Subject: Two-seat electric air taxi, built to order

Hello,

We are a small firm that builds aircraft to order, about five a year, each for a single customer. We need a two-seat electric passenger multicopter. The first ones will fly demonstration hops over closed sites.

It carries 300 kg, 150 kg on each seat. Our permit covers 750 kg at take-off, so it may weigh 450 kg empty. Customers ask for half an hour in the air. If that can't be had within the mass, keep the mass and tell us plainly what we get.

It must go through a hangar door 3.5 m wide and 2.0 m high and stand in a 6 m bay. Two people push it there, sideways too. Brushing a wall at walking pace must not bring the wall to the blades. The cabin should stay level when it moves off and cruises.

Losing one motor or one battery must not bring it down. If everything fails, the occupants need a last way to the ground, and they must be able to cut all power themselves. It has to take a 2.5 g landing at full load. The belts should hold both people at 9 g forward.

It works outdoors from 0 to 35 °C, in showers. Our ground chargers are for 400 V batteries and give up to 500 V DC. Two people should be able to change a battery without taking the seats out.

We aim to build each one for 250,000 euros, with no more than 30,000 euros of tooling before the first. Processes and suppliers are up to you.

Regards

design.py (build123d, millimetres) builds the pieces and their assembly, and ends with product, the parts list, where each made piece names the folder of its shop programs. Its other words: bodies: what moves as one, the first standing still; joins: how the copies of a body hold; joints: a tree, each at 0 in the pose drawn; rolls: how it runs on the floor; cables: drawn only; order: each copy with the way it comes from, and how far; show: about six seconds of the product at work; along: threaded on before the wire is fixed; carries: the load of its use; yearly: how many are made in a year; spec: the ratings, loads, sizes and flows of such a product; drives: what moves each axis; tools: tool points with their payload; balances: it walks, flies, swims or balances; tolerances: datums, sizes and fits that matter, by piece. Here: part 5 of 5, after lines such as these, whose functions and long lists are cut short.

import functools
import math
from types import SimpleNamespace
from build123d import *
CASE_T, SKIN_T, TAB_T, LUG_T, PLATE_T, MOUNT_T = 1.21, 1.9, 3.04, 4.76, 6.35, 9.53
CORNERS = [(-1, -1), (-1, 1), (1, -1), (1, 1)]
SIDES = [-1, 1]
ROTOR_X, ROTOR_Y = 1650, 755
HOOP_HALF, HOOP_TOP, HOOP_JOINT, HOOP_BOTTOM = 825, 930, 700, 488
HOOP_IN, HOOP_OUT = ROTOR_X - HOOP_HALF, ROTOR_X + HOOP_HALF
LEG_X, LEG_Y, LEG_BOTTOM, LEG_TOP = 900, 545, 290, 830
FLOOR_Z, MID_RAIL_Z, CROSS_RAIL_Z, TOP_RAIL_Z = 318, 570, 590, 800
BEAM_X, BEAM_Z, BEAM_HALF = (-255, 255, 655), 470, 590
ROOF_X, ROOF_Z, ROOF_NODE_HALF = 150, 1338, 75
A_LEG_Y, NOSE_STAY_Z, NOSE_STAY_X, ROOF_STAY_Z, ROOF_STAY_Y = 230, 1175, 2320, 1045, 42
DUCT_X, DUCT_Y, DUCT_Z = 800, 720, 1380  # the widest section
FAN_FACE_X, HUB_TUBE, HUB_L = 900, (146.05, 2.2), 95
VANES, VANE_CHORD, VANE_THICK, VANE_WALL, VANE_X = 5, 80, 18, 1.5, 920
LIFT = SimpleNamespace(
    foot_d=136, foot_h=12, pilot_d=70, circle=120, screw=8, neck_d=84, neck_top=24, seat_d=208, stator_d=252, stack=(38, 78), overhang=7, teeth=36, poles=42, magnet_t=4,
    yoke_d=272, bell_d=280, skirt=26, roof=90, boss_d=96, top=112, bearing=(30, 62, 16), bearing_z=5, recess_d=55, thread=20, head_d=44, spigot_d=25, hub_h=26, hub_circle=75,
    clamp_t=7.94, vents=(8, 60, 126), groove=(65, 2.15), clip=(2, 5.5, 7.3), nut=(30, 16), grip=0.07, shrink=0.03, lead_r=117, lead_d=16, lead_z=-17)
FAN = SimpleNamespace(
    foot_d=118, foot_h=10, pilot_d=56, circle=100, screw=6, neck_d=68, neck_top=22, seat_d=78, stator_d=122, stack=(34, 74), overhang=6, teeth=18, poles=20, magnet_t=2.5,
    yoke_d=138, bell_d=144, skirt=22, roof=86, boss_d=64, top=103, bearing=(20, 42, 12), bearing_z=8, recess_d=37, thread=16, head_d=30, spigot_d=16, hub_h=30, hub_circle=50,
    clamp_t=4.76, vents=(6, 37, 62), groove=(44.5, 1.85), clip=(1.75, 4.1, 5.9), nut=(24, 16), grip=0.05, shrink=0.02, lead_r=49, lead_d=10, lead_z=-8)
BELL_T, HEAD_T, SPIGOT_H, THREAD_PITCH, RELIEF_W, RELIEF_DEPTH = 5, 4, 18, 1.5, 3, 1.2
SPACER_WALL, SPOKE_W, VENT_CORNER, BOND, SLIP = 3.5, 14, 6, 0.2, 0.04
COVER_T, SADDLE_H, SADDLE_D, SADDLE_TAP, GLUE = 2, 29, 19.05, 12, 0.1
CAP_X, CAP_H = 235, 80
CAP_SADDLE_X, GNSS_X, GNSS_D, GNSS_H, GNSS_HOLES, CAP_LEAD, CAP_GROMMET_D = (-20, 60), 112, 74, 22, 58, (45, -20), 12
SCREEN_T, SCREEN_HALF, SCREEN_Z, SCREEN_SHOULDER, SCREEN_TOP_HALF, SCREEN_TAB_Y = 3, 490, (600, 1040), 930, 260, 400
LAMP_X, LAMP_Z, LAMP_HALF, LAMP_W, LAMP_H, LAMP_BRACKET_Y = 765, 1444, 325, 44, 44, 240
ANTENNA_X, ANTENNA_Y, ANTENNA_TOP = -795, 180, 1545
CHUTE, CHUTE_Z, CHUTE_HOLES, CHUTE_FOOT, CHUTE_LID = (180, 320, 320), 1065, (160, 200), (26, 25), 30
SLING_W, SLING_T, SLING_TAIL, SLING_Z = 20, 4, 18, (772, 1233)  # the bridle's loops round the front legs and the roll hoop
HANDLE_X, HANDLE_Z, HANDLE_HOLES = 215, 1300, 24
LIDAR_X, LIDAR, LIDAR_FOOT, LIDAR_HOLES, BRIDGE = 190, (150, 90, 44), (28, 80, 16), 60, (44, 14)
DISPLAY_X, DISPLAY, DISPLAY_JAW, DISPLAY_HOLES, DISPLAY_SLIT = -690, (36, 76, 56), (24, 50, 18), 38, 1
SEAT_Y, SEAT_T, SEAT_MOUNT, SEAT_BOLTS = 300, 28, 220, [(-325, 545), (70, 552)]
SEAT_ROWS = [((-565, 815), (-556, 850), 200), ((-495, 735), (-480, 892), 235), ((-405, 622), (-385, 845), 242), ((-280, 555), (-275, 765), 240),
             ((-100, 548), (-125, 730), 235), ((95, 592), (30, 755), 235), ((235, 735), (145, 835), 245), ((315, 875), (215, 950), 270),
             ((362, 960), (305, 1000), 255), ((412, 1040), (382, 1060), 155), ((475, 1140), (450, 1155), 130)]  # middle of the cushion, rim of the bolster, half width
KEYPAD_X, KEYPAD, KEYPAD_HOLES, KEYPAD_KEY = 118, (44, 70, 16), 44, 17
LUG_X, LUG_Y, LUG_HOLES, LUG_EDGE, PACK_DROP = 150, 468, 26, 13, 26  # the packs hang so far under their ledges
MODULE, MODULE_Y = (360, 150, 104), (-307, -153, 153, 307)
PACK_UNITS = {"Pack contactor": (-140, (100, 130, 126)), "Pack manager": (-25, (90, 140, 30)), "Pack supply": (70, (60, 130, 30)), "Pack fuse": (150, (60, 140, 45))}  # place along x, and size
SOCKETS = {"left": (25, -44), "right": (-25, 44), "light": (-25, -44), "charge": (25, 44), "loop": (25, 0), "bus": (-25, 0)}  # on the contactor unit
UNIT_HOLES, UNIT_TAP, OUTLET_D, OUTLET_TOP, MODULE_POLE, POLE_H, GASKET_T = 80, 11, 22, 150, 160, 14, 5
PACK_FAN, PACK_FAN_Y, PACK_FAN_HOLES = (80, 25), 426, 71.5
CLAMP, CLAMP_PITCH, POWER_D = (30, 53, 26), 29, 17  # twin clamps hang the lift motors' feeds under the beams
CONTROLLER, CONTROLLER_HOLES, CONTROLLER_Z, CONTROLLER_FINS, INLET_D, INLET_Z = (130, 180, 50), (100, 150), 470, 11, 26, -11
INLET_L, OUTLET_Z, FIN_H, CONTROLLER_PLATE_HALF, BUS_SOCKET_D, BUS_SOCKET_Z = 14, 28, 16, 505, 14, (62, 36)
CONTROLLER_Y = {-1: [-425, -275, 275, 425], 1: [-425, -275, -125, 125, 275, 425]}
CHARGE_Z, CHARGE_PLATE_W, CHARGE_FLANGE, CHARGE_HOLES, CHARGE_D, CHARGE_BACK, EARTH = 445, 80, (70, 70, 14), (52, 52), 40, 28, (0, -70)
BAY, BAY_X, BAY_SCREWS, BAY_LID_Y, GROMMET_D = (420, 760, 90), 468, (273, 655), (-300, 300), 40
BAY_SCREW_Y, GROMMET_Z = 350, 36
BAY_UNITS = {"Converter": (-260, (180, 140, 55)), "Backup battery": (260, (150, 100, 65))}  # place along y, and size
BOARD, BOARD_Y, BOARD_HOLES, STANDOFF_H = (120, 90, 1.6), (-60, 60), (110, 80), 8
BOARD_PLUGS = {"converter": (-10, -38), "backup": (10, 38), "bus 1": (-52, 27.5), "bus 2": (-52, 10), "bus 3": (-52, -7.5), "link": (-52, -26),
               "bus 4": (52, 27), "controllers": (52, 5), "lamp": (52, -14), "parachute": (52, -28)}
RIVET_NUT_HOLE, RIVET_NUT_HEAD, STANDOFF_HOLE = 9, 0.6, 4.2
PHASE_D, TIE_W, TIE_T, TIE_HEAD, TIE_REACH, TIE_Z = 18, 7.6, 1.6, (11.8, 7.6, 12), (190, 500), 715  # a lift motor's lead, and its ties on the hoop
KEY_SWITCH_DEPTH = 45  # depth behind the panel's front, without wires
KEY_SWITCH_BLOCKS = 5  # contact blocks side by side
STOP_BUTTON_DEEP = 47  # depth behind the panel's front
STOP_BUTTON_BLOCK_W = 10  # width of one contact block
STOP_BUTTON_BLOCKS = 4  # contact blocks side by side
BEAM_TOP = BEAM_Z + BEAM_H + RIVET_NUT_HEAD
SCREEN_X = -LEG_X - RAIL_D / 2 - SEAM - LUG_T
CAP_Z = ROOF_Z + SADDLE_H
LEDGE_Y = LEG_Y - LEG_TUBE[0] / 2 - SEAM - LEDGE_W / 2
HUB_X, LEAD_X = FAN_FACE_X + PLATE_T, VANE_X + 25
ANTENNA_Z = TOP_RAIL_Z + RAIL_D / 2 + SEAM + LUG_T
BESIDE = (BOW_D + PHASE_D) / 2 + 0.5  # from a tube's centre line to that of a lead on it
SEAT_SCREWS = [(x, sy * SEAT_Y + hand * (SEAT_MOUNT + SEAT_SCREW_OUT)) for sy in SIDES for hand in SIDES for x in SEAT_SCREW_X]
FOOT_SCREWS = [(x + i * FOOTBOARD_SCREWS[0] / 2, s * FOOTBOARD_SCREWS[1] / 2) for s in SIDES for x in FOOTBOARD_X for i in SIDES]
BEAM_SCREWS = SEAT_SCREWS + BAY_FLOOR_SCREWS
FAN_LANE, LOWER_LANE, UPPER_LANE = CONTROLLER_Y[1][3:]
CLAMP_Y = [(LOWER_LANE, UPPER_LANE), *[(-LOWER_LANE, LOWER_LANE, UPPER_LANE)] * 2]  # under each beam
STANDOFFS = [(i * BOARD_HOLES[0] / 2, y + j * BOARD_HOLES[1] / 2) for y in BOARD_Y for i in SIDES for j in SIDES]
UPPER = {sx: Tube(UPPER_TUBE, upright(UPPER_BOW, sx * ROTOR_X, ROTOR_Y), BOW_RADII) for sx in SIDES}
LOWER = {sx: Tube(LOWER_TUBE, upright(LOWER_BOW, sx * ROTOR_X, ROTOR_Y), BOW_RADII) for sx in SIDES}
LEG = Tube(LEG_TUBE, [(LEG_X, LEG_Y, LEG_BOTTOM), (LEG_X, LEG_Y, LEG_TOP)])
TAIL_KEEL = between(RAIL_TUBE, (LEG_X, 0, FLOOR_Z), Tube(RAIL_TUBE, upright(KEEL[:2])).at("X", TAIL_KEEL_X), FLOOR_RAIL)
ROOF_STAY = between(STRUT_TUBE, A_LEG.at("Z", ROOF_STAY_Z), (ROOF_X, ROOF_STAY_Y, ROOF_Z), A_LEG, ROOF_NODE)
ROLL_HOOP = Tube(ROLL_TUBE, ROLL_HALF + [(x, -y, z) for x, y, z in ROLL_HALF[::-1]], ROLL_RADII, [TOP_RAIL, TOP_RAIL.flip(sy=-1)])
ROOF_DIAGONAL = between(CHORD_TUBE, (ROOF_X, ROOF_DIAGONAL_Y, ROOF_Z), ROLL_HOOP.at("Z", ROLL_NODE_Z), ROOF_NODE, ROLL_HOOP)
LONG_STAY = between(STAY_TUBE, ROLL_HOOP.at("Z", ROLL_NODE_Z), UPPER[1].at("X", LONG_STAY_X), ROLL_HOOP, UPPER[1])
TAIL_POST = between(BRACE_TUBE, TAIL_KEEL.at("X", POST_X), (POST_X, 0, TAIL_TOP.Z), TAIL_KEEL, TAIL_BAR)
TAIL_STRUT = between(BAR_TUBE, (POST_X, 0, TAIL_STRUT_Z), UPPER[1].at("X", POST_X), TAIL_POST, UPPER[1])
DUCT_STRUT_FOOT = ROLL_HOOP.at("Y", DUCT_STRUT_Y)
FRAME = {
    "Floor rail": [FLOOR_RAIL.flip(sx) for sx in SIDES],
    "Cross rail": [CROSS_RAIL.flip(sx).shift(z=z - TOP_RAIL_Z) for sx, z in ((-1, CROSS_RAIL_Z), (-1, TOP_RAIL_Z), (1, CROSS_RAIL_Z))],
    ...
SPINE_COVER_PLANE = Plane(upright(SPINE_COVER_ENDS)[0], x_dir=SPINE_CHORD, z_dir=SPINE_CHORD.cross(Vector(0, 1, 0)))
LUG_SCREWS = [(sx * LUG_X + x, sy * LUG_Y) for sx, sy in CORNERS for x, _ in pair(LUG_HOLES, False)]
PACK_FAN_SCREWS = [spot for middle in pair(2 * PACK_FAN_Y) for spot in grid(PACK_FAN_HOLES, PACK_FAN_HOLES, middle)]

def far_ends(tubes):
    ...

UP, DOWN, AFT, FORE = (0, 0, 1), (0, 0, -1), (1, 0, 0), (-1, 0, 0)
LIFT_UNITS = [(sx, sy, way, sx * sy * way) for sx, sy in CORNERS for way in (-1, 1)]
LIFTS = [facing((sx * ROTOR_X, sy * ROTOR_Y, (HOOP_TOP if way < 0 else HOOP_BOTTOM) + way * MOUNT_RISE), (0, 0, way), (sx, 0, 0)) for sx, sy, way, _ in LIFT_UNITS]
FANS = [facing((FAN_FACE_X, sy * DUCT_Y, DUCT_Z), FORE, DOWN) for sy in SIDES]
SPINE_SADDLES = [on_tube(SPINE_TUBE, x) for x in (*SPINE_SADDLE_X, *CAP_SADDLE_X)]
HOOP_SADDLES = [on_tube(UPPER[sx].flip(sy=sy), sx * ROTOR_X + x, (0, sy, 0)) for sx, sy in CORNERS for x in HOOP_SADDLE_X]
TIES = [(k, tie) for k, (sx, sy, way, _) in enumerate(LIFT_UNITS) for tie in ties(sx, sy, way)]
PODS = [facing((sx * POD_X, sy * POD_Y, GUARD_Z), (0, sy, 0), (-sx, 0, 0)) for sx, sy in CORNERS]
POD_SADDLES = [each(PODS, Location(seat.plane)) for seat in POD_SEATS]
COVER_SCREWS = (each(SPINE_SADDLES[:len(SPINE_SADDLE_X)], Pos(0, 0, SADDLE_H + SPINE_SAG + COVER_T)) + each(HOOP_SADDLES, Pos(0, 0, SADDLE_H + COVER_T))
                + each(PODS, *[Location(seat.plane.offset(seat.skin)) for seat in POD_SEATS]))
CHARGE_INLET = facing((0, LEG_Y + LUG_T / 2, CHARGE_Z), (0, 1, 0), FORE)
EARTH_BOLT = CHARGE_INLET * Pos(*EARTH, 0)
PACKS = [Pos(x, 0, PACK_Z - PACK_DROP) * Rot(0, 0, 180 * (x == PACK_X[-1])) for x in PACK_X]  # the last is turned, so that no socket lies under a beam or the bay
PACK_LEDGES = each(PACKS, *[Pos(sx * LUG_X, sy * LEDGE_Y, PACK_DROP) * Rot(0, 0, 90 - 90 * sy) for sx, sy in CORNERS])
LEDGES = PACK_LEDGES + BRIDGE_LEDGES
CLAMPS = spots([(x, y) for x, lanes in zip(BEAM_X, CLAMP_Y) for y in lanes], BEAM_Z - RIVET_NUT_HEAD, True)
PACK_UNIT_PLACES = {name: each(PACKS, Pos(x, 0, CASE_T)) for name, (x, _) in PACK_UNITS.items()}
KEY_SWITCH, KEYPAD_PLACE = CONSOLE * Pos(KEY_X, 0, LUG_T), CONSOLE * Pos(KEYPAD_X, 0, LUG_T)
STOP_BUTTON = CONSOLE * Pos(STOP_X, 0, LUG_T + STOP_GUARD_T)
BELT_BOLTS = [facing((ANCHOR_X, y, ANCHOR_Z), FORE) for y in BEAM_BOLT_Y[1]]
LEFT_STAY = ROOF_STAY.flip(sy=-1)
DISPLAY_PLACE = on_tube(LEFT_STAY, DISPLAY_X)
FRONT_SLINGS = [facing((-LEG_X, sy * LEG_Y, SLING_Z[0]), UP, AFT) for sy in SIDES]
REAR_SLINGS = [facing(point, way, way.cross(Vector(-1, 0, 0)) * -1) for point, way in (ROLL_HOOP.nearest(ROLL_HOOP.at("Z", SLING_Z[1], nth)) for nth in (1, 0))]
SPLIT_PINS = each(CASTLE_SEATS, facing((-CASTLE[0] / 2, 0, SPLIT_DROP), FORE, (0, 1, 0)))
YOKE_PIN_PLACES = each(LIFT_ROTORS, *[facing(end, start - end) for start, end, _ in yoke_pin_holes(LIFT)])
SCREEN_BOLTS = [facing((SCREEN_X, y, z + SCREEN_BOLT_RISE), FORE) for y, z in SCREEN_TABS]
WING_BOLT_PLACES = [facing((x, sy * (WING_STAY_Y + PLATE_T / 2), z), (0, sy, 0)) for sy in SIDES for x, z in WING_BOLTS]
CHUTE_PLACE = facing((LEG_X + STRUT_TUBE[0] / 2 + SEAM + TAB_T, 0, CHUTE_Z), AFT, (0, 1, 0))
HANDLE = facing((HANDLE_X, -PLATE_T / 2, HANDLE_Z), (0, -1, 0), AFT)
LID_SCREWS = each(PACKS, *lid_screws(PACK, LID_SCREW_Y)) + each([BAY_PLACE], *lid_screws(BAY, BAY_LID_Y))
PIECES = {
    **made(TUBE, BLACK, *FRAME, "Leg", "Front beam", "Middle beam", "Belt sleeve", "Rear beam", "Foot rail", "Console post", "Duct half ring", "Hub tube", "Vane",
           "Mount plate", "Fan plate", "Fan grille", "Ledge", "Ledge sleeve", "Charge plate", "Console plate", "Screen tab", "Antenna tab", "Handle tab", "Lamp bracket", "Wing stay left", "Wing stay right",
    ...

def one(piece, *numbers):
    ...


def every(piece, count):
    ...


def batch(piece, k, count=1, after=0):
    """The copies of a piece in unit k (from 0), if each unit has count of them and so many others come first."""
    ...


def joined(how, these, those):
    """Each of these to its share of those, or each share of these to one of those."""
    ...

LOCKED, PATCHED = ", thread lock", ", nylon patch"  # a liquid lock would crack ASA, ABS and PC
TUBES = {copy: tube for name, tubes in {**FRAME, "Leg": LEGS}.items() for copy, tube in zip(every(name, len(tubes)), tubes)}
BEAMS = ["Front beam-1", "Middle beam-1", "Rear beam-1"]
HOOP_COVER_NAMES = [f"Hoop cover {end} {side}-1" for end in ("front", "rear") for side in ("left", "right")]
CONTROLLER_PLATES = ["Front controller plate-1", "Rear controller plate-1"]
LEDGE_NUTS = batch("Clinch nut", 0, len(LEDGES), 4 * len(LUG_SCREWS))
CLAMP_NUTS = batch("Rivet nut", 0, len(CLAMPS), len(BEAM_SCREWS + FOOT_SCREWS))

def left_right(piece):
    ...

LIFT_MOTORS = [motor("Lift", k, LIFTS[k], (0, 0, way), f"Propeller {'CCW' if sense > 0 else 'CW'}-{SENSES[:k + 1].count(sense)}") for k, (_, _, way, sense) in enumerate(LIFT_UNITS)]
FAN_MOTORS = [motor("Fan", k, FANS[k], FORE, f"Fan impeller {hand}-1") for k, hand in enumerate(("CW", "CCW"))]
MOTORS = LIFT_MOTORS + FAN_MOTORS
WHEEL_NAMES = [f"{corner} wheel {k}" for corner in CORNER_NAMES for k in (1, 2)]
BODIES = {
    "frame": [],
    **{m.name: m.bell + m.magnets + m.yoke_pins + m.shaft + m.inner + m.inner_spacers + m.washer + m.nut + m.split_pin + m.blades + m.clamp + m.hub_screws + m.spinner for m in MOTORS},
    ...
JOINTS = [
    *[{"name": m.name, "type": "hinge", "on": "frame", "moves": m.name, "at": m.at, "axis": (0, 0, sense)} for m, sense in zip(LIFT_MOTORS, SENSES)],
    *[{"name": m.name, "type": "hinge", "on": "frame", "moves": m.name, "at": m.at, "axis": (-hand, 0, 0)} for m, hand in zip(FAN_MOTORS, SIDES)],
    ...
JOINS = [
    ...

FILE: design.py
    *joined("weld", [*every("Foot rail", 2), "Console post-1"], ["Front beam-1"]),
    *joined("weld", ["Console plate-1"], ["Console post-1"]),
    *[[f"Ledge-{k}", f"Sill-{1 + (place.position.Y > 0)}", "weld"] for k, place in enumerate(LEDGES, 1)],
    *joined("weld", every("Ledge sleeve", len(LEDGES)), every("Ledge", len(LEDGES))),
    *joined("weld", ["Charge plate-1"], ["Sill-2"]),
    *joined("weld", CONTROLLER_PLATES, every("Floor rail", 2)),
    *joined("weld", CONTROLLER_PLATES, one("Cross rail", 1, 3)),
    *joined("weld", every("Mount plate", 8), every("Mount stub", 8)),
    *joined("weld", every("Screen tab", 4) + ["Antenna tab-1"], one("Cross rail", 1, 2, 1, 2, 2)),
    *joined("weld", ["Handle tab-1", "Parachute plate-1"], ["Ridge-1", "Centre post-1"]),
    *joined("weld", every("Gusset", 2) + every("Lamp bracket", 2), ["Roll hoop-1"]),
    *joined("weld", every("Gusset", 2), left_right("Duct strut")),
    *joined("weld", every("Lamp bracket", 2) + one("Duct half ring", 1, 3), ["Duct bar-1"]),
    *joined("weld", one("Duct half ring", 1, 3), left_right("Duct strut")),
    *joined("weld", one("Duct half ring", 1, 3), one("Duct half ring", 2, 4)),
    *joined("weld", every("Duct half ring", 4), every("Duct liner", 2)),
    *joined("weld", every("Vane", 2 * VANES), every("Duct liner", 2)),
    *joined("weld", every("Vane", 2 * VANES), every("Hub tube", 2)),
    *joined("weld", every("Fan plate", 2), every("Hub tube", 2)),
    *joined("weld", left_right("Wing stay"), left_right("Tail stay")),
    *joined("weld", every("Wing lug", 2), ["Wing-1"]),
    *joined("weld", every("Spine saddle", len(SPINE_SADDLES)), ["Spine-1"]),
    *joined("weld", every("Hoop saddle", len(HOOP_SADDLES)), every("Upper bow", 4)),
    *[join for end in ("nose", "tail") for join in joined("weld", every(f"Pod {end} saddle", 4), ["Guard A-1", "Guard B-1", "Guard B-2", "Guard A-2"])],

    # The bearings' outer rings go into the warmed carrier with retaining compound. The inner rings' grip is in "tolerances".
    # Each rotor is balanced again with its shaft, magnet ring and pins in place: in two planes, to ISO 21940-11 G2.5 at top speed, with balancing compound inside the bell.
    # Each fan is then trimmed in its duct with impeller and spinner, which are marked so that they go back the same way.
    *[join for m in MOTORS for join in joined("glue", m.stator[:1], m.carrier) + joined("glue", m.magnets, m.bell) + joined("press", m.shaft, m.bell) + joined("press", m.outer, m.carrier)
      + joined("snap", m.circlip, m.carrier)],
    *joined("glue", every("Lead boot", len(LIFTS)), every("Lift winding", len(LIFTS))),
    *joined("glue", every("Fan lead boot", 2), every("Fan winding", 2)),
    *joined("press", every("Lead sleeve", 2), every("Hub tube", 2)),
    *joined("press", every("Yoke pin", len(YOKE_PIN_PLACES)), every("Lift bell", len(LIFTS))),
    *joined("press", every("Swivel bush", 8), every("Swivel block", 4)),
    *joined("press", every("Leg plug", 6), every("Leg", 4) + one("Roof node", 1, 1)),
    *joined("press", every("Spur plug", 4) + ["Keel plug-1"], every("Spur", 4) + ["Tail keel-1"]),
    *joined("press", every("Seat beam plug", 4) + one("Beam plug", 1, 2), BEAMS),
    *joined("press", one("Beam plug", 3, 4), every("Foot rail", 2)),
    *joined("press", every("Lid nut", 24), every("Pack tray", 4)),
    *joined("press", batch("Lid nut", 0, 4, 24), ["Bay tray-1"]),
    *joined("press", every("Clinch nut", 4 * len(LUG_SCREWS)), every("Pack tray", 4)),
    *joined("press", LEDGE_NUTS, every("Ledge", len(LEDGES))),
    *joined("press", every("Standoff", len(STANDOFFS)), ["Bay tray-1"]),
    *joined("snap", every("Grommet", 2), ["Bay tray-1"]),
    *joined("snap", ["Cap grommet-1"], ["Cap plate-1"]),
    *[[f"Cable tie-{k}", f"{('Upper', 'Lower')[unit % 2]} bow-{unit // 2 + 1}", "tie"] for k, (unit, _) in enumerate(TIES, 1)],
    *joined("tie", every("Front bridle loop", 2), one("Leg", 1, 2)),
    *joined("tie", every("Rear bridle loop", 2), ["Roll hoop-1"]),
    *joined("clamp", ["Display-1"], ["Roof stay left-1"]),
    *joined("crimp", batch("Rivet nut", 0, len(FOOT_SCREWS), len(BEAM_SCREWS)), every("Foot rail", 2)),
    *[[f"Rivet nut-{k}", BEAMS[min(range(3), key=lambda b: abs(BEAM_X[b] - x))], "crimp"] for k, (x, _) in enumerate(BEAM_SCREWS, 1)],
    *joined("crimp", CLAMP_NUTS, [name for name, lanes in zip(BEAMS, CLAMP_Y) for _ in lanes]),

    # Modules, cap, cowls, grilles and cones are bonded with elastic polyurethane, which a wire cuts when they are changed.
    # Its bead is drawn as a thin film
    *joined("glue", every("Battery module", 16), every("Pack tray", 4)),
    *joined("glue", ["Roof cap-1"], ["Cap plate-1"]),
    *joined("glue", every("Fan grille", 2), every("Duct liner", 2)),
    *joined("glue", every("Nose cowl", 2), every("Duct liner", 2)),
    *joined("glue", every("Tail cowl", 2), every("Nose cowl", 2)),
    *joined("glue", every("Cowl band", 2) * 2, every("Nose cowl", 2) + every("Tail cowl", 2)),
    *joined("glue", every("Cowl tape", 2) * 2, every("Duct liner", 2) + every("Tail cowl", 2)),
    *joined("glue", every("Tail cone", 2), every("Hub tube", 2)),
]


# ---- Order of assembly

def put(copies, *moves):
    """One step: the copies leave their place by these moves."""
    return {"put": copies, "path": [tuple(move) for move in moves]} if moves else {"put": copies}


def swung(copy, at, axis, angle, *moves):
    """A step whose copy leaves its place by turning first."""
    return {**put([copy], *moves), "turn": {"at": tuple(at), "axis": axis, "angle": angle}}


def by(way, length):
    return Vector(way).normalized() * length


def group(name, steps, *moves):
    """Steps that are done aside, and the step that brings the result in."""
    return [{"group": name, "steps": steps}, put([f"@{name}"], *moves)]


def stood(copies, *moves, end=0):
    """Each tube is stood on the tube at its first (or last) end, coming along its own axis."""
    ways = [TUBES[copy].points[1] - TUBES[copy].points[0] for copy in copies]
    return [put([copy], by(way, -CLEAR if end else CLEAR), *moves) for copy, way in zip(copies, ways)]


def sided(copies, *moves):
    """The left and the right copy, by the right one's moves and their mirror image."""
    return [put([copy], *[(x, sy * y, z) for x, y, z in moves]) for copy, sy in zip(copies, SIDES)]


def each_way(piece, places, length, after=0, *moves):
    """Every copy comes along its own z axis; those that come the same way are one step."""
    steps = {}
    for k, place in enumerate(places, after + 1):
        steps.setdefault(tuple(round(v, 3) + 0 for v in place.z_axis.direction), []).append(f"{piece}-{k}")
    return [put(copies, by(way, length), *moves) for way, copies in steps.items()]


CLEAR, FAR = 60, 1500
LEFT, RIGHT = (0, -1, 0), (0, 1, 0)


def bulkhead(k):
    rails = ["Cross rail-3", "Harness rail-1"] if k else every("Cross rail", 2)
    return [put(one("Leg", 2 * k + 1)), put(batch("Floor rail", k) + rails, by(RIGHT, CLEAR)), put([CONTROLLER_PLATES[k]], by(AFT, CLEAR)), put(one("Leg", 2 * k + 2), by(RIGHT, CLEAR))]


def hoop(k):
    return [put(batch("Lower bow", k)), put(batch("Mount stub", 2 * k + 1), by(UP, CLEAR)), put(batch("Mount plate", 2 * k + 1), by(UP, CLEAR)), put(batch("Upper bow", k), by(UP, CLEAR)),
            put(batch("Mount stub", 2 * k), by(DOWN, CLEAR), by(LEFT, 200)), put(batch("Mount plate", 2 * k), by(LEFT, 200))]


def side_frame(k):
    steps = [put(batch("Mid rail", k)), *stood(batch("Side diagonal", k, 4)), put(batch("Top rail", k), by(UP, CLEAR)),
             put([f"@hoop {k + 1}"], by(FORE, CLEAR)), put([f"@hoop {k + 3}"], by(AFT, CLEAR))]
    return [{"group": f"hoop {n + 1}", "steps": hoop(n)} for n in (k, k + 2)] + group(f"side frame {k + 1}", steps, (0, SIDES[k] * FAR, 0))


def ladder(name, bars, rungs, way):
    return group(name, [put(bars[:1]), *stood(rungs), put(bars[1:], by(UP, CLEAR))], by(way, FAR))


def duct(k):
    steps = [put(batch("Hub tube", k)), put(batch("Fan plate", k), by(FORE, CLEAR)), put(batch("Vane", k, VANES), by(AFT, 200)), put(batch("Duct liner", k), by(AFT, 600)),
             *[put(batch("Duct half ring", 2 * k + n), by(FORE, 300)) for n in (0, 1)]]
    return group(f"duct {k + 1}", steps, (0, SIDES[k] * 400, 400))


def pushed_in(copies, places):
    """Pins, each along its own axis."""
    return [put([copy], by(places[int(copy.rpartition("-")[2]) - 1].z_axis.direction, CLEAR)) for copy in copies]


def build_motor(m, *moves):
    on, back = by(m.axis, 200), by(m.axis, -CLEAR)
    rotor = {"group": f"{m.name} bell", "steps": [put(m.bell), put(m.magnets, back), *pushed_in(m.yoke_pins, YOKE_PIN_PLACES), put(m.shaft, on)]}
    stack = [m.stator, [m.outer[0], m.inner[0]], m.outer_spacer, m.inner_spacers[:1], [m.outer[1], m.inner[1]], m.circlip, m.inner_spacers[1:], [f"@{m.name} bell"]]
    steps = [put(m.carrier), *[put(copies, on) for copies in stack],
             *[put(copies, back) for copies in (m.washer, m.nut, m.boot) if copies], *pushed_in(m.split_pin, SPLIT_PINS),
             *[put(copies, on) for copies in (m.blades, m.clamp, m.hub_screws, m.spinner[:1], m.spinner[1:]) if copies]]
    return [rotor, *group(f"{m.name} unit", steps, *moves), put(m.screws, by(m.axis, -150))]


def castor(k):
    sx = CORNERS[k][0]
    steps = [put(batch("Swivel block", k)), put(batch("Swivel bush", 2 * k), by(DOWN, CLEAR)), put(batch("Swivel bush", 2 * k + 1), by(UP, CLEAR)), put(batch("King pin", k), by(UP, 200)),
             put(batch("Washer M20", k, 1, len(LIFTS)), by(DOWN, CLEAR)), put(batch("Castle nut M20", k, 1, len(LIFTS)), by(DOWN, CLEAR)),
             *pushed_in(batch("Split pin", k, 1, len(LIFTS)), SPLIT_PINS), put(batch("Axle", k), by(LEFT, 200))]
    for n, way in enumerate((LEFT, RIGHT), 2 * k):
        wheel = batch("Tyre", n) + batch("Wheel rim", n) + batch("Wheel bearings", n)
        steps += [put(copies, by(way, 150)) for copies in (batch("Axle spacer", n), wheel, batch("Washer M16", n, 1, len(FANS)), batch("Lock nut M16", n, 1, len(FANS)))]
    return [*group(f"castor {k + 1}", steps, by(DOWN, 200)), put(batch("King pin bolt", k), (sx * CLEAR, 0, 0), by(DOWN, 100)), put(batch("Lock nut M8", k), (-sx * 25, 0, 0), (0, CORNERS[k][1] * 200, 0))]


def pack(k):
    """Each pack is lifted into the frame from below, and hangs on four screws."""
    units = [copy for name in PACK_UNITS for copy in batch(name, k)] + batch("Pack fan", k, 2)
    screws = [copy for n in range(len(PACK_UNITS)) for copy in batch("Unit screw" + PATCHED, 4 * n + k, 2)] + batch("Pack fan screw" + LOCKED, k, len(PACK_FAN_SCREWS))
    steps = [put(batch("Pack tray", k)), put(batch("Clinch nut", k, len(LUG_SCREWS)), by(UP, 150)), *each_way("Lid nut", LID_SCREWS[6 * k:6 * k + 6], -CLEAR, 6 * k, by(UP, CLEAR)),
             put(units, by(UP, 150)), put(screws, by(DOWN, CLEAR)), put(batch("Pack lug", k, 4), by(DOWN, CLEAR)), put(batch("Lug screw" + LOCKED, k, len(LUG_SCREWS)), by(DOWN, CLEAR)),
             put(batch("Battery module", k, 4) + batch("Socket gasket", k), by(UP, 150)),
             put(batch("Pack lid", k), by(UP, CLEAR)), *each_way("Lid screw" + LOCKED, LID_SCREWS[6 * k:6 * k + 6], CLEAR, 6 * k)]
    return [*group(f"pack {k + 1}", steps, by(DOWN, 200), by(LEFT, FAR)), put(batch("Pack screw" + LOCKED, k, 4), by(DOWN, CLEAR))]


def seat(k):
    steps = [put(batch("Seat", k)), put(batch("Seat bracket left", k), by(LEFT, CLEAR)), put(batch("Seat bracket right", k), by(RIGHT, CLEAR)),
             put(batch("Seat screw" + LOCKED, 2 * k, 2), by(LEFT, CLEAR)), put(batch("Seat screw" + LOCKED, 2 * k + 1, 2), by(RIGHT, CLEAR))]
    return [*group(f"seat {k + 1}", steps, by(UP, 5), (0, SIDES[k] * 150, 0), by(UP, 1000)), put(batch("Beam screw" + LOCKED, k, 4), by(UP, 30))]


FRAME_ORDER = [
    *bulkhead(0), put(every("Sill", 2), by(AFT, CLEAR)), *group("rear bulkhead", bulkhead(1), by(AFT, CLEAR)),
    put(every("Ledge", len(LEDGES)), by(DOWN, CLEAR)), put(every("Ledge sleeve", len(LEDGES)), by(DOWN, CLEAR)), put(every("Seat post", 8) + ["Charge plate-1"], by(UP, CLEAR)), put(every("Seat stay", 2), by((1, 0, 1), CLEAR)), put(BEAMS, by(UP, CLEAR)),
    put([*every("Foot rail", 2), "Console post-1"], by(UP, CLEAR)), put(["Console plate-1"], by(UP, CLEAR)), put(every("Belt sleeve", len(BELT_BOLTS)), by(AFT, 100), by(UP, 400)),
    *stood(every("Spur", 4) + every("Stub", 8) + ["Nose keel-1", "Tail keel-1"]),
    *stood([copy for name in ("V strut", "Keel brace") for hand in "AB" for copy in every(f"{name} {hand}", 2)]),
    *stood(["Nose post-1", "Centre post-1", *every("Nose strut", 2), "A leg right-1"]), put(["A leg left-1"], by((0, -3, 1), CLEAR)),
    *stood(left_right("Nose stay")),
    *ladder("nose ladder 1", one("Nose bar", 1, 3), one("Lattice", 1, 2), LEFT), *ladder("nose ladder 2", one("Nose bar", 2, 4), one("Lattice", 3, 4), RIGHT),
    *side_frame(0), *ladder("stern ladder", every("Stern bar", 2), one("Lattice", 5, 6, 7, 8), RIGHT), *side_frame(1),
    *[put([f"Side brace {hand}-{k}"], (SIDES[k - 1] * 40, 0, 0), by(DOWN, 400)) for hand in "AB" for k in (1, 2)],
    put(["Guard A-1", "Guard B-2"], by(LEFT, CLEAR)), put(["Guard B-1", "Guard A-2"], by(RIGHT, CLEAR)),
    put(["Roll hoop-1"], by(UP, 200)), *stood(["Ridge-1", *left_right("Roof diagonal")], end=-1), put(left_right("Roof stay"), by((1, 0, 1), CLEAR)),
    put(["Spine-1"], by(UP, 200)), put(["Roof node-1"], by(LEFT, 200)),
    *sided(left_right("Long stay"), (50, -28, 20), by(UP, 400)), *stood(left_right("Tail ridge")), put(["Tail bar-1"], (LONG_STAY.plane.z_dir.X * 200, 0, LONG_STAY.plane.z_dir.Z * 200), by(UP, 400)),
    swung("Tail post-1", TAIL_POST.points[1], RIGHT, 7, by(LEFT, 100), by(DOWN, 30), by(FORE, 100)),
    *[swung(copy, TAIL_STRUT.points[0], UP, sy * 25, (-13, sy * 27, -4), by(DOWN, 200)) for copy, sy in zip(every("Tail strut", 2), SIDES)],
    *sided(left_right("Tail stay"), (37, -33, -7), by(UP, 400)), *sided(left_right("Drop strut"), (-48, -3, 13), (0, 200, 200)),
    *stood(left_right("Duct strut")), *sided(every("Gusset", 2), (2, -7, 19), by(FORE, CLEAR)), *duct(0), put(["Duct bar-1"], by(RIGHT, CLEAR)), *duct(1),
    put(every("Lamp bracket", 2) + left_right("Wing stay"), by(UP, 200)), put(["Antenna tab-1"], by(AFT, 100)),
    put(every("Screen tab", 4), by(FORE, CLEAR)), put(["Handle tab-1"], by(DOWN, CLEAR)), put(["Parachute plate-1"], by(AFT, CLEAR), by(UP, 600)),
    *each_way("Spine saddle", SPINE_SADDLES, CLEAR), *each_way("Hoop saddle", HOOP_SADDLES, CLEAR),
    *each_way("Pod nose saddle", POD_SADDLES[0], CLEAR), *each_way("Pod tail saddle", POD_SADDLES[1], CLEAR),
]

ORDER = [
    *FRAME_ORDER,
    put(every("Leg plug", 4), by(UP, 40)), *sided(one("Leg plug", 5, 6), by(RIGHT, 40), by(UP, 200)), put(every("Rivet nut", len(BEAM_SCREWS + FOOT_SCREWS)), by(UP, 350), by(LEFT, FAR)),
    *each_way("Spur plug", far_ends(FRAME["Spur"]), CLEAR), *each_way("Keel plug", far_ends([TAIL_KEEL]), CLEAR),
    put(one("Seat beam plug", 1, 3) + ["Beam plug-1"], by(LEFT, CLEAR)), put(one("Seat beam plug", 2, 4) + ["Beam plug-2"], by(RIGHT, CLEAR)),
    *sided(one("Beam plug", 3, 4), by(FORE, 20), (0, 70, 0), by(DOWN, 300)), put(LEDGE_NUTS, by(UP, CLEAR)), put(CLAMP_NUTS, by(DOWN, 200)),
    put(every("Motor controller", 4), by(FORE, 45), by(DOWN, 400)), put(every("Motor controller", 10)[4:], by(AFT, 45), by(DOWN, 400)),
    put(every("Controller screw" + LOCKED, 16), by(AFT, 200), by(UP, 500), by(LEFT, FAR)), put(every("Controller screw" + LOCKED, 40)[16:], by(FORE, 200), by(UP, 500), by(LEFT, FAR)),
    put(["Charge inlet-1", "Earth bolt-1"], by(RIGHT, 400)), put(every("Inlet screw" + LOCKED, 4) + ["Lock nut M5-9"], by(LEFT, 200), by(DOWN, 300)),
    put(every("Cable clamp", len(CLAMPS)), by(DOWN, 200)), put(every("Clamp screw" + LOCKED, len(CLAMPS)), by(DOWN, 200)),
    *[step for k in range(4) for step in pack(k)],
    *group("height sensor", [put(["Sensor bridge-1"]), put(["Height sensor-1"], by(DOWN, CLEAR)), put(one("Fitting screw" + PATCHED, 7, 8), by(UP, CLEAR))], by(DOWN, 100)),
    put(batch("Pack screw" + LOCKED, 0, 2, len(PACK_LEDGES)), by(DOWN, CLEAR)),
    *[step for k in range(4) for step in castor(k)],

    *group("avionics bay", [put(["Bay tray-1"]), put(every("Standoff", len(STANDOFFS)), by(DOWN, CLEAR)), put(["Grommet-1"], by(FORE, CLEAR)), put(["Grommet-2"], by(AFT, CLEAR)),
                            *each_way("Lid nut", LID_SCREWS[24:], -CLEAR, 24, by(UP, CLEAR)),
                            put([*every("Control board", 2), "Converter-1", "Backup battery-1"], by(UP, 150)), put(every("Board screw" + LOCKED, len(STANDOFFS)), by(UP, 150)),
                            put(batch("Unit screw" + PATCHED, 0, 4, 8 * len(PACK_UNITS)), by(DOWN, CLEAR))], by(UP, 330), by(LEFT, FAR)),
    put(batch("Beam screw" + LOCKED, 0, 4, len(SEAT_SCREWS)), by(UP, 150)), put(["Bay lid-1"], by(UP, 260), by(LEFT, FAR)),
    *each_way("Lid screw" + LOCKED, LID_SCREWS[24:], CLEAR, 24),
    put(every("Footboard", 2), by(UP, 150), by(AFT, CLEAR), by(UP, 230), by(LEFT, FAR)), put(every("Footboard screw" + LOCKED, len(FOOT_SCREWS)), by(UP, CLEAR)),
    put(["Key switch head-1", "Key switch lock-1"], by(UP, 150)), put(["Key switch nut-1"], by(DOWN, CLEAR), by(FORE, 100)), put(["Key switch contacts-1"], by(DOWN, 20), by(FORE, 100)),
    put(["Keypad-1"], by(UP, 150)), put(every("Keypad screw" + LOCKED, 2), by(DOWN, CLEAR)),
    *each_way("Display", [DISPLAY_PLACE], CLEAR), *each_way("Display jaw", [DISPLAY_PLACE], -CLEAR), *each_way("Display screw" + LOCKED, [DISPLAY_PLACE] * 2, -CLEAR),
    put(["Stop button guard-1"], by(UP, 150)), put(["Stop button body-1", "Stop button head-1"], by(UP, 150)), put(["Stop button nut-1"], by(DOWN, CLEAR), by(AFT, 100)), put(["Stop button contacts-1"], by(DOWN, 20), by(AFT, 100)),
    put(["Parachute-1"], by(UP, 600)), put(every("Parachute screw" + LOCKED, 4), by(FORE, CLEAR)),
    put(["Release handle-1"], by(LEFT, CLEAR)), put(one("Fitting screw" + PATCHED, 5, 6), by(RIGHT, CLEAR)),
    put(["Light bar-1"], by(UP, 200)), put(one("Fitting screw" + PATCHED, 1, 2), by(RIGHT, CLEAR)), put(one("Fitting screw" + PATCHED, 3, 4), by(LEFT, CLEAR)),
    put(["Antenna-1"], by(UP, CLEAR)), put(["Lock nut M8-5"], by(DOWN, CLEAR)),
    swung("Foot screen-1", (SCREEN_X - SCREEN_T, 0, SCREEN_Z[0]), RIGHT, -90, by(FORE, 50), by(LEFT, FAR)),
    put(every("Wide washer", 4), by(FORE, CLEAR)), put(every("Screen bolt", 4), by(FORE, CLEAR)), put(every("Lock nut M5", 4), by(AFT, CLEAR)),
    *seat(0), *seat(1), {"put": every("Harness", 2), "in_place": "threaded"},
    put(every("Belt bolt", 4), by(FORE, 120)), put(every("Washer M10", 4), by(AFT, CLEAR)), put(every("Lock nut M10", 4), by(AFT, CLEAR)),
    {"put": every("Front bridle loop", 2) + every("Rear bridle loop", 2), "in_place": "tied"},

    *[step for k in range(4) for step in build_motor(LIFT_MOTORS[2 * k + 1], by(UP, 18), (0, CORNERS[k][1] * 200, 0), by(UP, 130), (0, CORNERS[k][1] * 150, 0), by(UP, 400))
      + build_motor(LIFT_MOTORS[2 * k], by(DOWN, 18), (0, CORNERS[k][1] * FAR, 0))],
    *[step for m in FAN_MOTORS for step in build_motor(m, by(FORE, 400))],
    {"put": every("Cable tie", len(TIES)), "in_place": "tied"},
    put(every("Lead sleeve", 2), by(DOWN, 160)), put(every("Tail cone", 2), by(AFT, 200)), put(every("Fan grille", 2), by(FORE, 250)), put(every("Nose cowl", 2), by(FORE, 250)),
    put(every("Cowl band", 2), by(AFT, 400), by(UP, 400)), {"put": every("Cowl tape", 2), "in_place": "wound"}, put(every("Tail cowl", 2), by(AFT, 400), by(UP, 400)),

    put(["Spine cover-1"], SPINE_COVER_PLANE.z_dir * 400),
    *group("roof cap", [put(["Cap plate-1"]), put(["Cap grommet-1"], by(UP, CLEAR)), put(["GNSS receiver-1"], by(UP, CLEAR)), put(every("Receiver screw" + PATCHED, 2), by(DOWN, CLEAR))], by(UP, 200)),
    put(every("Cap plate screw" + LOCKED, 2), by(UP, CLEAR)), put(["Roof cap-1"], by(UP, 200)),
    put(HOOP_COVER_NAMES[::2], by(LEFT, 200)), put(HOOP_COVER_NAMES[1::2], by(RIGHT, 200)), *each_way("Pod", PODS, CLEAR),
    *each_way("Wide washer", COVER_SCREWS, CLEAR, len(SCREEN_BOLTS)), *each_way("Cover screw" + PATCHED, COVER_SCREWS, CLEAR),
    *group("wing", [put(["Wing-1"]), put(every("Wing lug", 2), by(DOWN, CLEAR)), put(["End plate-1"], by(LEFT, CLEAR)), put(["End plate-2"], by(RIGHT, CLEAR)),
                    put(one("End plate screw", 1, 2), by(LEFT, CLEAR)), put(one("End plate screw", 3, 4), by(RIGHT, CLEAR))], by(UP, 200)),
    *each_way("Wing bolt", WING_BOLT_PLACES, 30), *each_way("Lock nut M5", WING_BOLT_PLACES, -CLEAR, len(SCREEN_BOLTS)),
]

# ---- Cables

def cable(d, finish, *corners, bend=3.2):
    """A cable that runs straight between its corners, and round them at so many diameters."""
    points = [Vector(corner) for corner in corners]
    ways = [(b - a).normalized() for a, b in zip(points, points[1:])]
    room = [(b - a).length * (0.95 if k in (0, len(ways) - 1) else 0.48) for k, (a, b) in enumerate(zip(points, points[1:]))]
    through = [(points[0], ways[0])]
    for k, corner in enumerate(points[1:-1]):
        back = min(bend * d * math.tan(math.radians(ways[k].get_angle(ways[k + 1]) / 2)), room[k], room[k + 1])
        through += [(corner - ways[k] * back, ways[k]), (corner + ways[k + 1] * back, ways[k + 1])]
    return {"d": d, "finish": finish, "through": [["frame", tuple(point), tuple(way)] for point, way in through + [(points[-1], ways[-1])]]}


POWER, SIGNAL = "black rubber", "dark grey rubber"
LINK_D, FAN_FEED_D, FAN_LEAD_D, SMALL_D, SIGNAL_D, STRAP_D = 13, 9, 11, 8, 5, 10
CROSS_Z, LANE_Z, LOOP_Z = 431, BEAM_Z - RIVET_NUT_HEAD - CLAMP[2] / 2, 278  # two levels between packs and beams; the loops by the legs
INLET_X, OUTLET_X, OUTLET_END = LEG_X + SKIN_T / 2 - INLET_L, LEG_X + SKIN_T / 2 + OUTLET_Z, CONTROLLER_Z - CONTROLLER[1] / 2 - INLET_L
PACK_FEEDS = list(zip((-1, -1, 1, 1), [(UPPER_LANE, LOWER_LANE), (LOWER_LANE, UPPER_LANE)] * 2))  # for each pack, the side of the front motor that it feeds, and its front and rear lane
BAY_Z, PLUG_Z = BEAM_TOP + GROMMET_Z, BEAM_TOP + STANDOFF_H + BOARD[2]


def socket(k, name):
    """The top of a socket of pack k."""
    return (PACK_UNIT_PLACES["Pack contactor"][k] * Pos(*SOCKETS[name], OUTLET_TOP)).position


def sideways(top):
    """Where the lead leaves the angled plug in a corner socket."""
    return Vector(top.X, top.Y + math.copysign(OUTLET_D / 2, top.Y), CROSS_Z)


def feed(k, sx, side, lane):
    """From pack k, through the clamps, to the controller in this lane of bulkhead sx. A feed in a clamp's outer way passes under the inner one."""
    start = sideways(max((socket(k, name) for name in ("left", "right")), key=lambda top: side * top.Y))
    inlet, outer = Vector(sx * INLET_X, side * lane, CONTROLLER_Z + INLET_Z), k % 2 == 0
    if abs(inlet.X - start.X) < 200:
        return cable(POWER_D, POWER, start, (start.X, inlet.Y - side * 115, CROSS_Z), (start.X, inlet.Y, inlet.Z), inlet)
    y = side * (lane + (CLAMP_PITCH if outer else -CLAMP_PITCH) / 2)
    rise = [(start.X, y, CROSS_Z), (start.X + sx * 120, y, LANE_Z)] if outer else [(start.X, y - side * 115, CROSS_Z), (start.X, y, LANE_Z)]
    return cable(POWER_D, POWER, start, *rise, (sx * 775, y, LANE_Z), inlet - Vector(sx * 40, 0, 0), inlet)


def fan_feed(k):
    start = sideways(socket(k, "light"))
    y, z = math.copysign(FAN_LANE, start.Y), CONTROLLER_Z + INLET_Z
    return cable(FAN_FEED_D, POWER, start, (start.X, y, z), (INLET_X, y, z))


def charge_lead(k):
    """From the charge inlet along the packs' right ends to the charging socket of pack k."""
    top, far = socket(k, "charge"), k in (0, 3)
    start, y = CHARGE_INLET.position + Vector(math.copysign(8, top.X), -CHARGE_BACK, 8 if far else -8), LUG_Y + (10 if far else -6)
    if top.Y > 0:
        return cable(SMALL_D, POWER, start, (start.X, y, start.Z), (top.X, y, CROSS_Z), sideways(top))
    return cable(SMALL_D, POWER, start, (start.X, y, start.Z), (top.X - 45, y, CROSS_Z), (top.X - 45, top.Y, CROSS_Z), (top.X - OUTLET_D / 2, top.Y, CROSS_Z))


def phases(sx, sy, way):
    """From a controller down round the leg, and along the hoop to a lift motor."""
    bow = (UPPER if way < 0 else LOWER)[sx].points[::sx]
    corner, knee = (Vector(sx * p.X, p.Y, p.Z) for p in bow[1:3])
    lane, inward = UPPER_LANE if way < 0 else LOWER_LANE, Vector(0, 0, way * BESIDE)
    stub = Vector(ROTOR_X - LIFT.lead_r - LIFT.lead_d / 2, ROTOR_Y, knee.Z) + inward
    if way < 0:
        run = [(OUTLET_X + 8, 650, LOOP_Z), (885, 700, 545), (HOOP_IN + BESIDE, ROTOR_Y, HOOP_JOINT - 25), corner + Vector(BESIDE, 0, 0) + inward * 0.9]
    else:
        run = [(OUTLET_X + 35, 690, LOOP_Z), (OUTLET_X + 20, 700, 565), (corner + knee * 2) / 3 + inward]
    corners = [(OUTLET_X, lane, OUTLET_END), (OUTLET_X + (30 if way > 0 else 5), lane, LOOP_Z), *run, knee + inward * 1.1, stub]
    return cable(PHASE_D, POWER, *[(sx * x, sy * y, z) for x, y, z in corners], bend=5.5)


def fan_lead(sy):
    """Up the rear bulkhead and the duct strut, inside the cowl, and through the sleeve in the lowest vane to the winding's socket."""
    foot, aft = DUCT_STRUT_FOOT, DUCT_X + 20.3
    corners = [(OUTLET_X, FAN_LANE, OUTLET_END), (OUTLET_X, FAN_LANE, LOOP_Z + 20), (OUTLET_X + 40, 200, LOOP_Z + 20), (OUTLET_X + 35, 200, CROSS_RAIL_Z), (LEG_X + 25, 200, TOP_RAIL_Z + 20),
               (LEG_X + 10, LEG_Y - 60, TOP_RAIL_Z + 45), (foot.X + BESIDE, foot.Y, foot.Z), (aft, foot.Y + 8, foot.Z + 110), (aft, foot.Y + 12, DUCT_Z - 262), (LEAD_X, DUCT_Y, DUCT_Z - 248),
               (LEAD_X, DUCT_Y, DUCT_Z + FAN.lead_r), (FAN_FACE_X - FAN.lead_z, DUCT_Y, DUCT_Z + FAN.lead_r)]
    return cable(FAN_LEAD_D, POWER, *[(x, sy * y, z) for x, y, z in corners])


def from_board(k, plug, seat, *corners):
    """From a plug of board k, out through the nearer grommet at this seat (y, z) in it."""
    (x, y), (across, up) = BOARD_PLUGS[plug], seat
    out, y = math.copysign(1, x), y + BOARD_Y[k]
    return cable(SIGNAL_D, SIGNAL, (BAY_X + x, y, PLUG_Z), (BAY_X + x, y, BAY_Z + 10), (BAY_X + out * 160, across, BAY_Z + up), (BAY_X + out * (BAY[0] / 2 + 50), across, BAY_Z + up), *corners)


def converter_feed(k, seat):
    """From pack k through the front grommet, at this seat in it, to an input of the converter."""
    start, (across, up), (middle, size) = sideways(socket(k, "light")), seat, BAY_UNITS["Converter"]
    lane, inside, z = 12 * k - FAN_LANE, BAY_X - 140, BAY_Z + up
    return cable(SMALL_D, POWER, start, (start.X, lane, LANE_Z), (-150, lane, LANE_Z), (0, across, BEAM_Z + 10), (150, across, z), (inside, across, z), (inside, middle, z), (BAY_X - size[0] / 2, middle, z))


def bay_link(k, name, plug):
    """From the converter or the backup battery to board k; the lead to the further board lies on top."""
    (x, y), (middle, size) = BOARD_PLUGS[plug], BAY_UNITS[name]
    z = BAY_Z + 12 * (middle * BOARD_Y[k] < 0)
    return cable(SIGNAL_D, SIGNAL, (BAY_X + x, middle - math.copysign(size[1] / 2, middle), z), (BAY_X + x, y + BOARD_Y[k], z), (BAY_X + x, y + BOARD_Y[k], PLUG_Z))


def pack_links(place):
    """The four modules in series through the fuse to the contactor, their sense leads to the manager, the leads of the pack's own supply, and the fans' leads from the manager."""
    lead = lambda d, *corners: cable(d, POWER if d == LINK_D else SIGNAL, *[(place * Pos(x, y, z + CASE_T)).position for x, y, z in corners])
    contactor, manager, supply, fuse = (SimpleNamespace(x=x, front=x - size[0] / 2, back=x + size[0] / 2, side=size[1] / 2, top=size[2]) for x, size in PACK_UNITS.values())
    top, (inner, outer) = GLUE + MODULE[2], MODULE_Y[2:]
    z, fan_outlet = top + POLE_H - 4, manager.back - 10
    links = [lead(SIGNAL_D, (a.back, 0, 15), (b.front, 0, 15)) for a, b in ((contactor, manager), (manager, supply))]
    links.append(lead(SIGNAL_D, (supply.x, 0, supply.top), (supply.x, 0, 2 * supply.top), (contactor.back, 0, 2 * supply.top)))
    for s in SIDES:
        links += [lead(LINK_D, (-MODULE_POLE, s * (outer - 8), z), (-MODULE_POLE, s * (inner + 8), z)),
                  lead(LINK_D, (MODULE_POLE, s * (inner - 8), z), (fuse.x, s * 40, z), (fuse.x, s * 40, fuse.top)),
                  lead(LINK_D, (MODULE_POLE - 8, s * outer, z), (contactor.x + 20, s * outer, z), (contactor.x + 20, s * contactor.side, z)),
                  lead(SIGNAL_D, (fan_outlet, s * 40, manager.top), (fan_outlet, s * 40, z + 10), (supply.x, s * PACK_FAN_Y, z + 10), (supply.x, s * PACK_FAN_Y, 15), (PACK_FAN[0] / 2, s * PACK_FAN_Y, 15)),
                  *[lead(SIGNAL_D, (manager.x + shift, s * 50, manager.top), (manager.x + shift, s * 50, z + 8), (manager.x + shift, s * y, z + 8), (manager.x + shift, s * y, top))
                    for shift, y in ((-25, inner), (10, outer - 40))]]
    return links


def controller_bus(k):
    """Board k's own CAN chain: along the rear controllers, down its own side of the floor, and along the front ones."""
    hand, z, x = SIDES[k], CONTROLLER_Z + BUS_SOCKET_Z[k], INLET_X - 30
    stops = [(sx, y) for sx in (1, -1) for y in CONTROLLER_Y[sx][::-sx * hand]]
    floor = [(sx * along, -hand * (LEDGE_Y - 8), level) for sx in (1, -1) for along, level in ((x, z), (x, CROSS_Z - 30))[::sx]]
    return [from_board(k, "controllers", (7 * hand, -7), (x - 30, 7 * hand, z), (x - 30, stops[0][1], z), (INLET_X, stops[0][1], z)),
            *[cable(SIGNAL_D, SIGNAL, (sa * INLET_X, a, z), (sa * x, a, z), *floor * (sa != sb), (sb * x, b, z), (sb * INLET_X, b, z)) for (sa, a), (sb, b) in zip(stops, stops[1:])]]


def terminal(switch, blocks, depth, k, side):
    """A screw under contact block k of the stop button or the key switch."""
    return switch.position + Vector((k - (blocks - 1) / 2) * STOP_BUTTON_BLOCK_W, side * 14, 2 - depth)


def enable_loop(k):
    """From pack k to its own pole of the stop button, and on round the post to its own pole of the key."""
    top, y, drop = socket(k, "loop"), -12 - 6 * k, Vector(0, 0, -35 - 6 * k)
    stop_in, stop_out = (terminal(STOP_BUTTON, STOP_BUTTON_BLOCKS, STOP_BUTTON_DEEP, k, s) for s in SIDES)
    key = terminal(KEY_SWITCH, KEY_SWITCH_BLOCKS, KEY_SWITCH_DEPTH, KEY_SWITCH_BLOCKS - 1 - k, 1)
    way, out = math.copysign(1, stop_in.X - top.X), Vector(0, 36, 0)
    return [cable(SIGNAL_D, SIGNAL, top, (top.X, 0, LANE_Z + 2), (top.X + way * 40, y, LANE_Z + 2), (stop_in.X, y, LANE_Z + 2), stop_in + drop, stop_in),
            cable(SIGNAL_D, SIGNAL, stop_out, stop_out + drop, stop_out + drop + out, key + drop + out, key + drop, key)]


def bridle(k):
    """One side's two straps. They lie outside the tubes, under ties that tear, and meet 4.4 m over the centre of gravity when the canopy is open."""
    sy, lift = SIDES[k], Vector(0, 16, 16)
    front, rear = ((places[1] * Pos(tube.d / 2 + SLING_TAIL, 0, 0)).position for places, tube in ((FRONT_SLINGS, LEG), (REAR_SLINGS, ROLL_HOOP)))
    case = CHUTE_PLACE.position + Vector(CHUTE_FOOT[1] + 50, CHUTE[1] / 2, CHUTE[2] / 2 - CHUTE_LID)
    ways = [[case + Vector(20, 0, 0), (LEG_X + 45, 350, ROOF_Z + 5), rear + Vector(5, 28, 35), rear],
            [case, (LEG_X + 35, 325, ROOF_Z + 5), (DUCT_X, 345, DUCT_Z + 32), ROOF_DIAGONAL.at("X", 700) + lift, ROOF_DIAGONAL.at("X", 260) + lift, (ROOF_X, ROOF_NODE_HALF + 14, ROOF_Z + 10),
             ROOF_STAY.at("X", 0) + lift, ROOF_STAY.at("X", DISPLAY_X + 80) + Vector(0, 36, 0), ROOF_STAY.at("X", 25 - LEG_X) + Vector(0, 36, 0),
             (28 - LEG_X, A_LEG_Y + 40, TOP_RAIL_Z + 10), front + Vector(40, -80, 0), front + Vector(40, 0, 0), front]]
    return [cable(STRAP_D, "black fabric", *[(x, sy * y, z) for x, y, z in way]) for way in ways]


BUS_SOCKETS = [socket(k, "bus") for k in range(4)]
(BACKUP_Y, BACKUP), KEY_TERMINAL = BAY_UNITS["Backup battery"], terminal(KEY_SWITCH, KEY_SWITCH_BLOCKS, KEY_SWITCH_DEPTH, 0, -1)
ROOF_RUN_X, ROOF_RUN_Z, BUS_RUN_Z = LEG_X - 24, ROOF_Z - 20, LANE_Z + 8
DISPLAY_PLUG = (DISPLAY_PLACE * Pos(-DISPLAY[0] / 2, 24, DISPLAY_JAW[2] + 12)).position
LINK_PLUGS = [Vector(BAY_X, y, PLUG_Z) + Vector(BOARD_PLUGS["link"]) for y in BOARD_Y]

CABLES = [
    *[link for place in PACKS for link in pack_links(place)],
    *[feed(k, sx, -sx * side, lane) for k, (side, lanes) in enumerate(PACK_FEEDS) for sx, lane in zip(SIDES, lanes)],
    converter_feed(0, (-7, -8)), converter_feed(1, (-11, 1)), fan_feed(2), fan_feed(3),
    *[phases(sx, sy, way) for sx, sy, way, _ in LIFT_UNITS],
    *[fan_lead(sy) for sy in SIDES],
    *[bay_link(k, name, plug) for k in (0, 1) for name, plug in zip(BAY_UNITS, ("converter", "backup"))],
    cable(SIGNAL_D, SIGNAL, *[(BAY_X - 68, y - math.copysign(size[1] / 2, y), BEAM_TOP + 12) for y, size in BAY_UNITS.values()]),  # charges the backup battery
    *[lead for k in range(4) for lead in enable_loop(k)],
    cable(SIGNAL_D, SIGNAL, (BAY_X - BACKUP[0] / 2, BACKUP_Y, BAY_Z), (BAY_X - 175, BACKUP_Y, BAY_Z), (BAY_X - 175, 12, BAY_Z), (150, 12, BAY_Z), (BEAM_X[0] + 60, -45, BAY_Z + 40),
          (KEY_TERMINAL.X, -45, BAY_Z + 40), KEY_TERMINAL - Vector(0, 0, 35), KEY_TERMINAL),  # the backup battery's loop through the key
    *[charge_lead(k) for k in range(4)],
    from_board(1, "bus 1", (9, 7), (0, 9, BEAM_Z + 20), (0, LUG_Y - 60, BEAM_Z + 20), (0, LUG_Y, CHARGE_Z), CHARGE_INLET.position - Vector(0, CHARGE_BACK, 0)),  # the inlet's interlock
    cable(SIGNAL_D, "green rubber", CHARGE_INLET.position + Vector(0, -CHARGE_BACK, -15), CHARGE_INLET.position + Vector(0, -CHARGE_BACK - 27, -15),
          EARTH_BOLT.position - Vector(0, CHARGE_BACK + 27, 0), EARTH_BOLT.position - Vector(0, 16, 0)),  # its earth
    *controller_bus(0), *controller_bus(1),
    cable(SIGNAL_D, SIGNAL, LINK_PLUGS[0], *[plug + Vector(0, 0, 55) for plug in LINK_PLUGS], LINK_PLUGS[1]),
    from_board(0, "bus 1", (1, -12), (BUS_SOCKETS[2].X, 0, BEAM_Z + 10), BUS_SOCKETS[2]),
    *[cable(SIGNAL_D, SIGNAL, a, (a.X, 0, BUS_RUN_Z), (a.X + 40, 20, BUS_RUN_Z), (b.X - 40, 20, BUS_RUN_Z), (b.X, 0, BUS_RUN_Z), b) for a, b in zip(BUS_SOCKETS, BUS_SOCKETS[1:])],
    from_board(0, "bus 2", (2, -4), (-100, 28, LANE_Z), (-845, 28, LANE_Z), (-ROOF_RUN_X, ANTENNA_Y, LANE_Z + 20), (-ROOF_RUN_X, ANTENNA_Y, ANTENNA_Z - 80), (ANTENNA_X, ANTENNA_Y, ANTENNA_Z - 80),
               (ANTENNA_X, ANTENNA_Y, ANTENNA_Z - 16)),
    from_board(0, "bus 3", (-5, 10), (-100, -36, BUS_RUN_Z), (-845, -36, BUS_RUN_Z), (-ROOF_RUN_X, -A_LEG_Y, LANE_Z + 20), (-ROOF_RUN_X, -A_LEG_Y, TOP_RAIL_Z),
               LEFT_STAY.at("X", -ROOF_RUN_X) + Vector(0, 28, 0), DISPLAY_PLUG - LEFT_STAY.plane.z_dir * 40, DISPLAY_PLUG),
    from_board(1, "bus 2", (8, -8), (0, 10, LANE_Z + 20), (0, 10, LOOP_Z - PACK_DROP), (LIDAR_X - LIDAR[0] / 2, 10, LOOP_Z - PACK_DROP)),
    from_board(1, "bus 3", (2, 11), (KEYPAD_PLACE.position.X + 50, 0, BAY_Z + 11), KEYPAD_PLACE.position + Vector(50, 0, 7), KEYPAD_PLACE.position + Vector(KEYPAD[0] / 2, 0, 7)),
    from_board(1, "lamp", (-10, 5), (ROOF_RUN_X, -26, CROSS_RAIL_Z), (ROOF_RUN_X, -26, ROOF_RUN_Z - 30), (LAMP_X, -200, ROOF_Z), (LAMP_X, -200, LAMP_Z - LAMP_H / 2)),
    from_board(0, "bus 4", (10, 5), (ROOF_RUN_X, 20, CROSS_RAIL_Z), (ROOF_RUN_X, 20, ROOF_RUN_Z), (CAP_X - CAP_LEAD[0], -CAP_LEAD[1], ROOF_RUN_Z), (CAP_X - CAP_LEAD[0], -CAP_LEAD[1], CAP_Z + 24),
               (GNSS_X + GNSS_D / 2, 0, CAP_Z + 12)),
    *[from_board(k, "parachute", (0, 10 - 8 * k), (ROOF_RUN_X, y, CROSS_RAIL_Z), (ROOF_RUN_X, y, ROOF_RUN_Z), (HANDLE_X + 120, y, ROOF_RUN_Z), (HANDLE_X + 24, y, HANDLE_Z + 6))
      for k, y in enumerate((-10, -17))],  # the release handle's switches
    cable(SIGNAL_D, "red plastic", HANDLE.position + Vector(24, -11, -4), (HANDLE_X + 120, -28, ROOF_RUN_Z - 6), (LEG_X - 70, -45, ROOF_RUN_Z - 6), (LEG_X - 70, -45, CHUTE_Z + 122),
          CHUTE_PLACE.position + Vector(CHUTE_FOOT[1], -45, 122), bend=10),  # parachute release
    *bridle(0), *bridle(1),
]

LIFT_RPM, FAN_RPM, SEAT_KG = 3700, 7000, 150  # top speeds; fully laden, it hovers at about 3060
KINDS = [("Lift", LIFT), ("Fan", FAN)]


def turns(motors, count):
    return {m.name: 360 * count for m in motors}


product = {
    "name": "Two-seat electric air taxi multicopter",
    "yearly": 5,
    "pieces": PIECES,
    "bodies": BODIES,
    "joins": JOINS,
    "joints": JOINTS,
    "drives": [*[{"joint": m.name, "by": m.stator[:1] + m.magnets, "rated": 88, "peak": 150, "speed": 6 * LIFT_RPM} for m in LIFT_MOTORS],
               *[{"joint": m.name, "by": m.stator[:1] + m.magnets, "rated": 15, "peak": 25, "speed": 6 * FAN_RPM} for m in FAN_MOTORS]],
    "tools": [{"on": f"Seat-{k}", "at": (SEAT_ROWS[4][0][0], sy * SEAT_Y, SEAT_ROWS[4][0][1]), "payload_kg": SEAT_KG} for k, sy in enumerate(SIDES, 1)],
    "carries": [{"on": every("Seat", 2), "newtons": round(2 * SEAT_KG * 9.81)}],
    "balances": True,  # it flies
    # The wheels are neither driven nor braked; on a slope they are chocked.
    "rolls": {"along": FORE, "wheels": [[name, f"Tyre-{k}"] for k, name in enumerate(WHEEL_NAMES, 1)]},
    # Supply: four isolated packs, each 400 V (454 V when full) 16 Ah, 280 A and 530 A for 5 s, behind a manager, a main fuse and a contactor, linked inside by 50 mm2.
    # Each feeds an upper and a lower lift motor at opposite corners, which turn against each other (73 A in laden hover, 160 A peak, 2 x 16 mm2 a controller);
    # the rear two also a fan controller (28 A, 47 A peak, 2 x 4 mm2), the front two an input of the converter (1 A). A pack gives 367 A at most.
    # Each pack holds its own contactor from its own 12 V supply, through its own pole of the stop button and of the master key. No control board takes part.
    # So the stop button or the key cuts every drive, and one broken lead or failed unit costs one pack at most.
    # A pack's manager runs the two fans by the cells' temperature, and enables the 12 V supply by two more cores in its lead.
    # With the loop open, the bus silent and the cells cool, it turns both off and sleeps on the cells' sense leads. The key or a charger wakes it.
    # Charging: from the inlet's four circuits to each pack's fused charging socket and relay, with the key off and the main contactors open.
    # Both poles float, under the managers' insulation monitors. The cables' screens bond the cases to the frame, and the inlet's earth has a bolt of its own.
    # 13.8 V, 3 A: from a channel of the converter, or through the key's fifth pole from the backup battery, to each of two control boards, which make 5 V and 3.3 V for themselves.
    # Either board flies the craft alone: each has its own gyro and its own CAN chain to all ten controllers, which follow the second when the first falls silent.
    # Motors: each has its own controller, and one sleeved lead with three phases, Hall sensors and thermistor, plugged at both ends. They have no brakes.
    # Board plugs latch, and each that gives 12 V has its own fuse. "bus 1" to "bus 4" are alike: supply and CAN for pack managers, radio, display, GNSS, inlet, height sensor and keypad.
    # "link" joins the two boards and their buses; "lamp" is switched; "parachute" reads the release handle, whose first travel stops all rotors.
    # All that is live in a pack is sealed and touch-proof; the trays are vented, and drain and vent downward. The bay drains at its corners, and its boards are lacquered.
    # The cores of a lead are drawn as one cable, without plugs, and of the ties only those beside the propellers are drawn
    "cables": CABLES,
    "order": ORDER,
    # Bearing seats: the shafts' bands lie about k5; the carriers' lie about P7, so that they still grip at 40 K over room temperature. The bonded seats leave 0.1 a side for the glue.
    "tolerances": {
        **{f"{kind} shaft": {"features": [{"at": (m.bearing[0] / 2, 0, m.roof / 2), "size": (0, 0.011), "ra": 0.4}, {"at": ((m.bearing[0] + m.grip) / 2, 0, m.roof + BELL_T), "size": "h6"}]} for kind, m in KINDS},
        **{f"{kind} carrier": {"features": [{"at": ((m.bearing[1] - m.shrink) / 2, 0, m.bearing_z + m.bearing[2] / 2), "size": (-0.02, 0)}, {"at": (0, (m.seat_d - BOND) / 2, sum(m.stack) / 2), "size": "h8"}]} for kind, m in KINDS},
        **{f"{kind} bell": {"features": [{"at": (m.bearing[0] / 2, 0, m.roof + BELL_T), "size": "H7"}, {"at": ((m.yoke_d + BOND) / 2, 0, sum(m.stack) / 2), "size": "H8"}]} for kind, m in KINDS},
    },
    "show": [{"light": True, "seconds": 0.5}, {"move": turns(LIFT_MOTORS, 2), "seconds": 2},
             {"move": {**turns(LIFT_MOTORS, 7), **turns(FAN_MOTORS, 6), "roll": 600}, "seconds": 3.5, "steady": True}],
    "spec": {"size": [5030, 3150, 1670], "grams": 340000, "volts": 400, "use": "aircraft, outdoor", "rpm": LIFT_RPM},
}
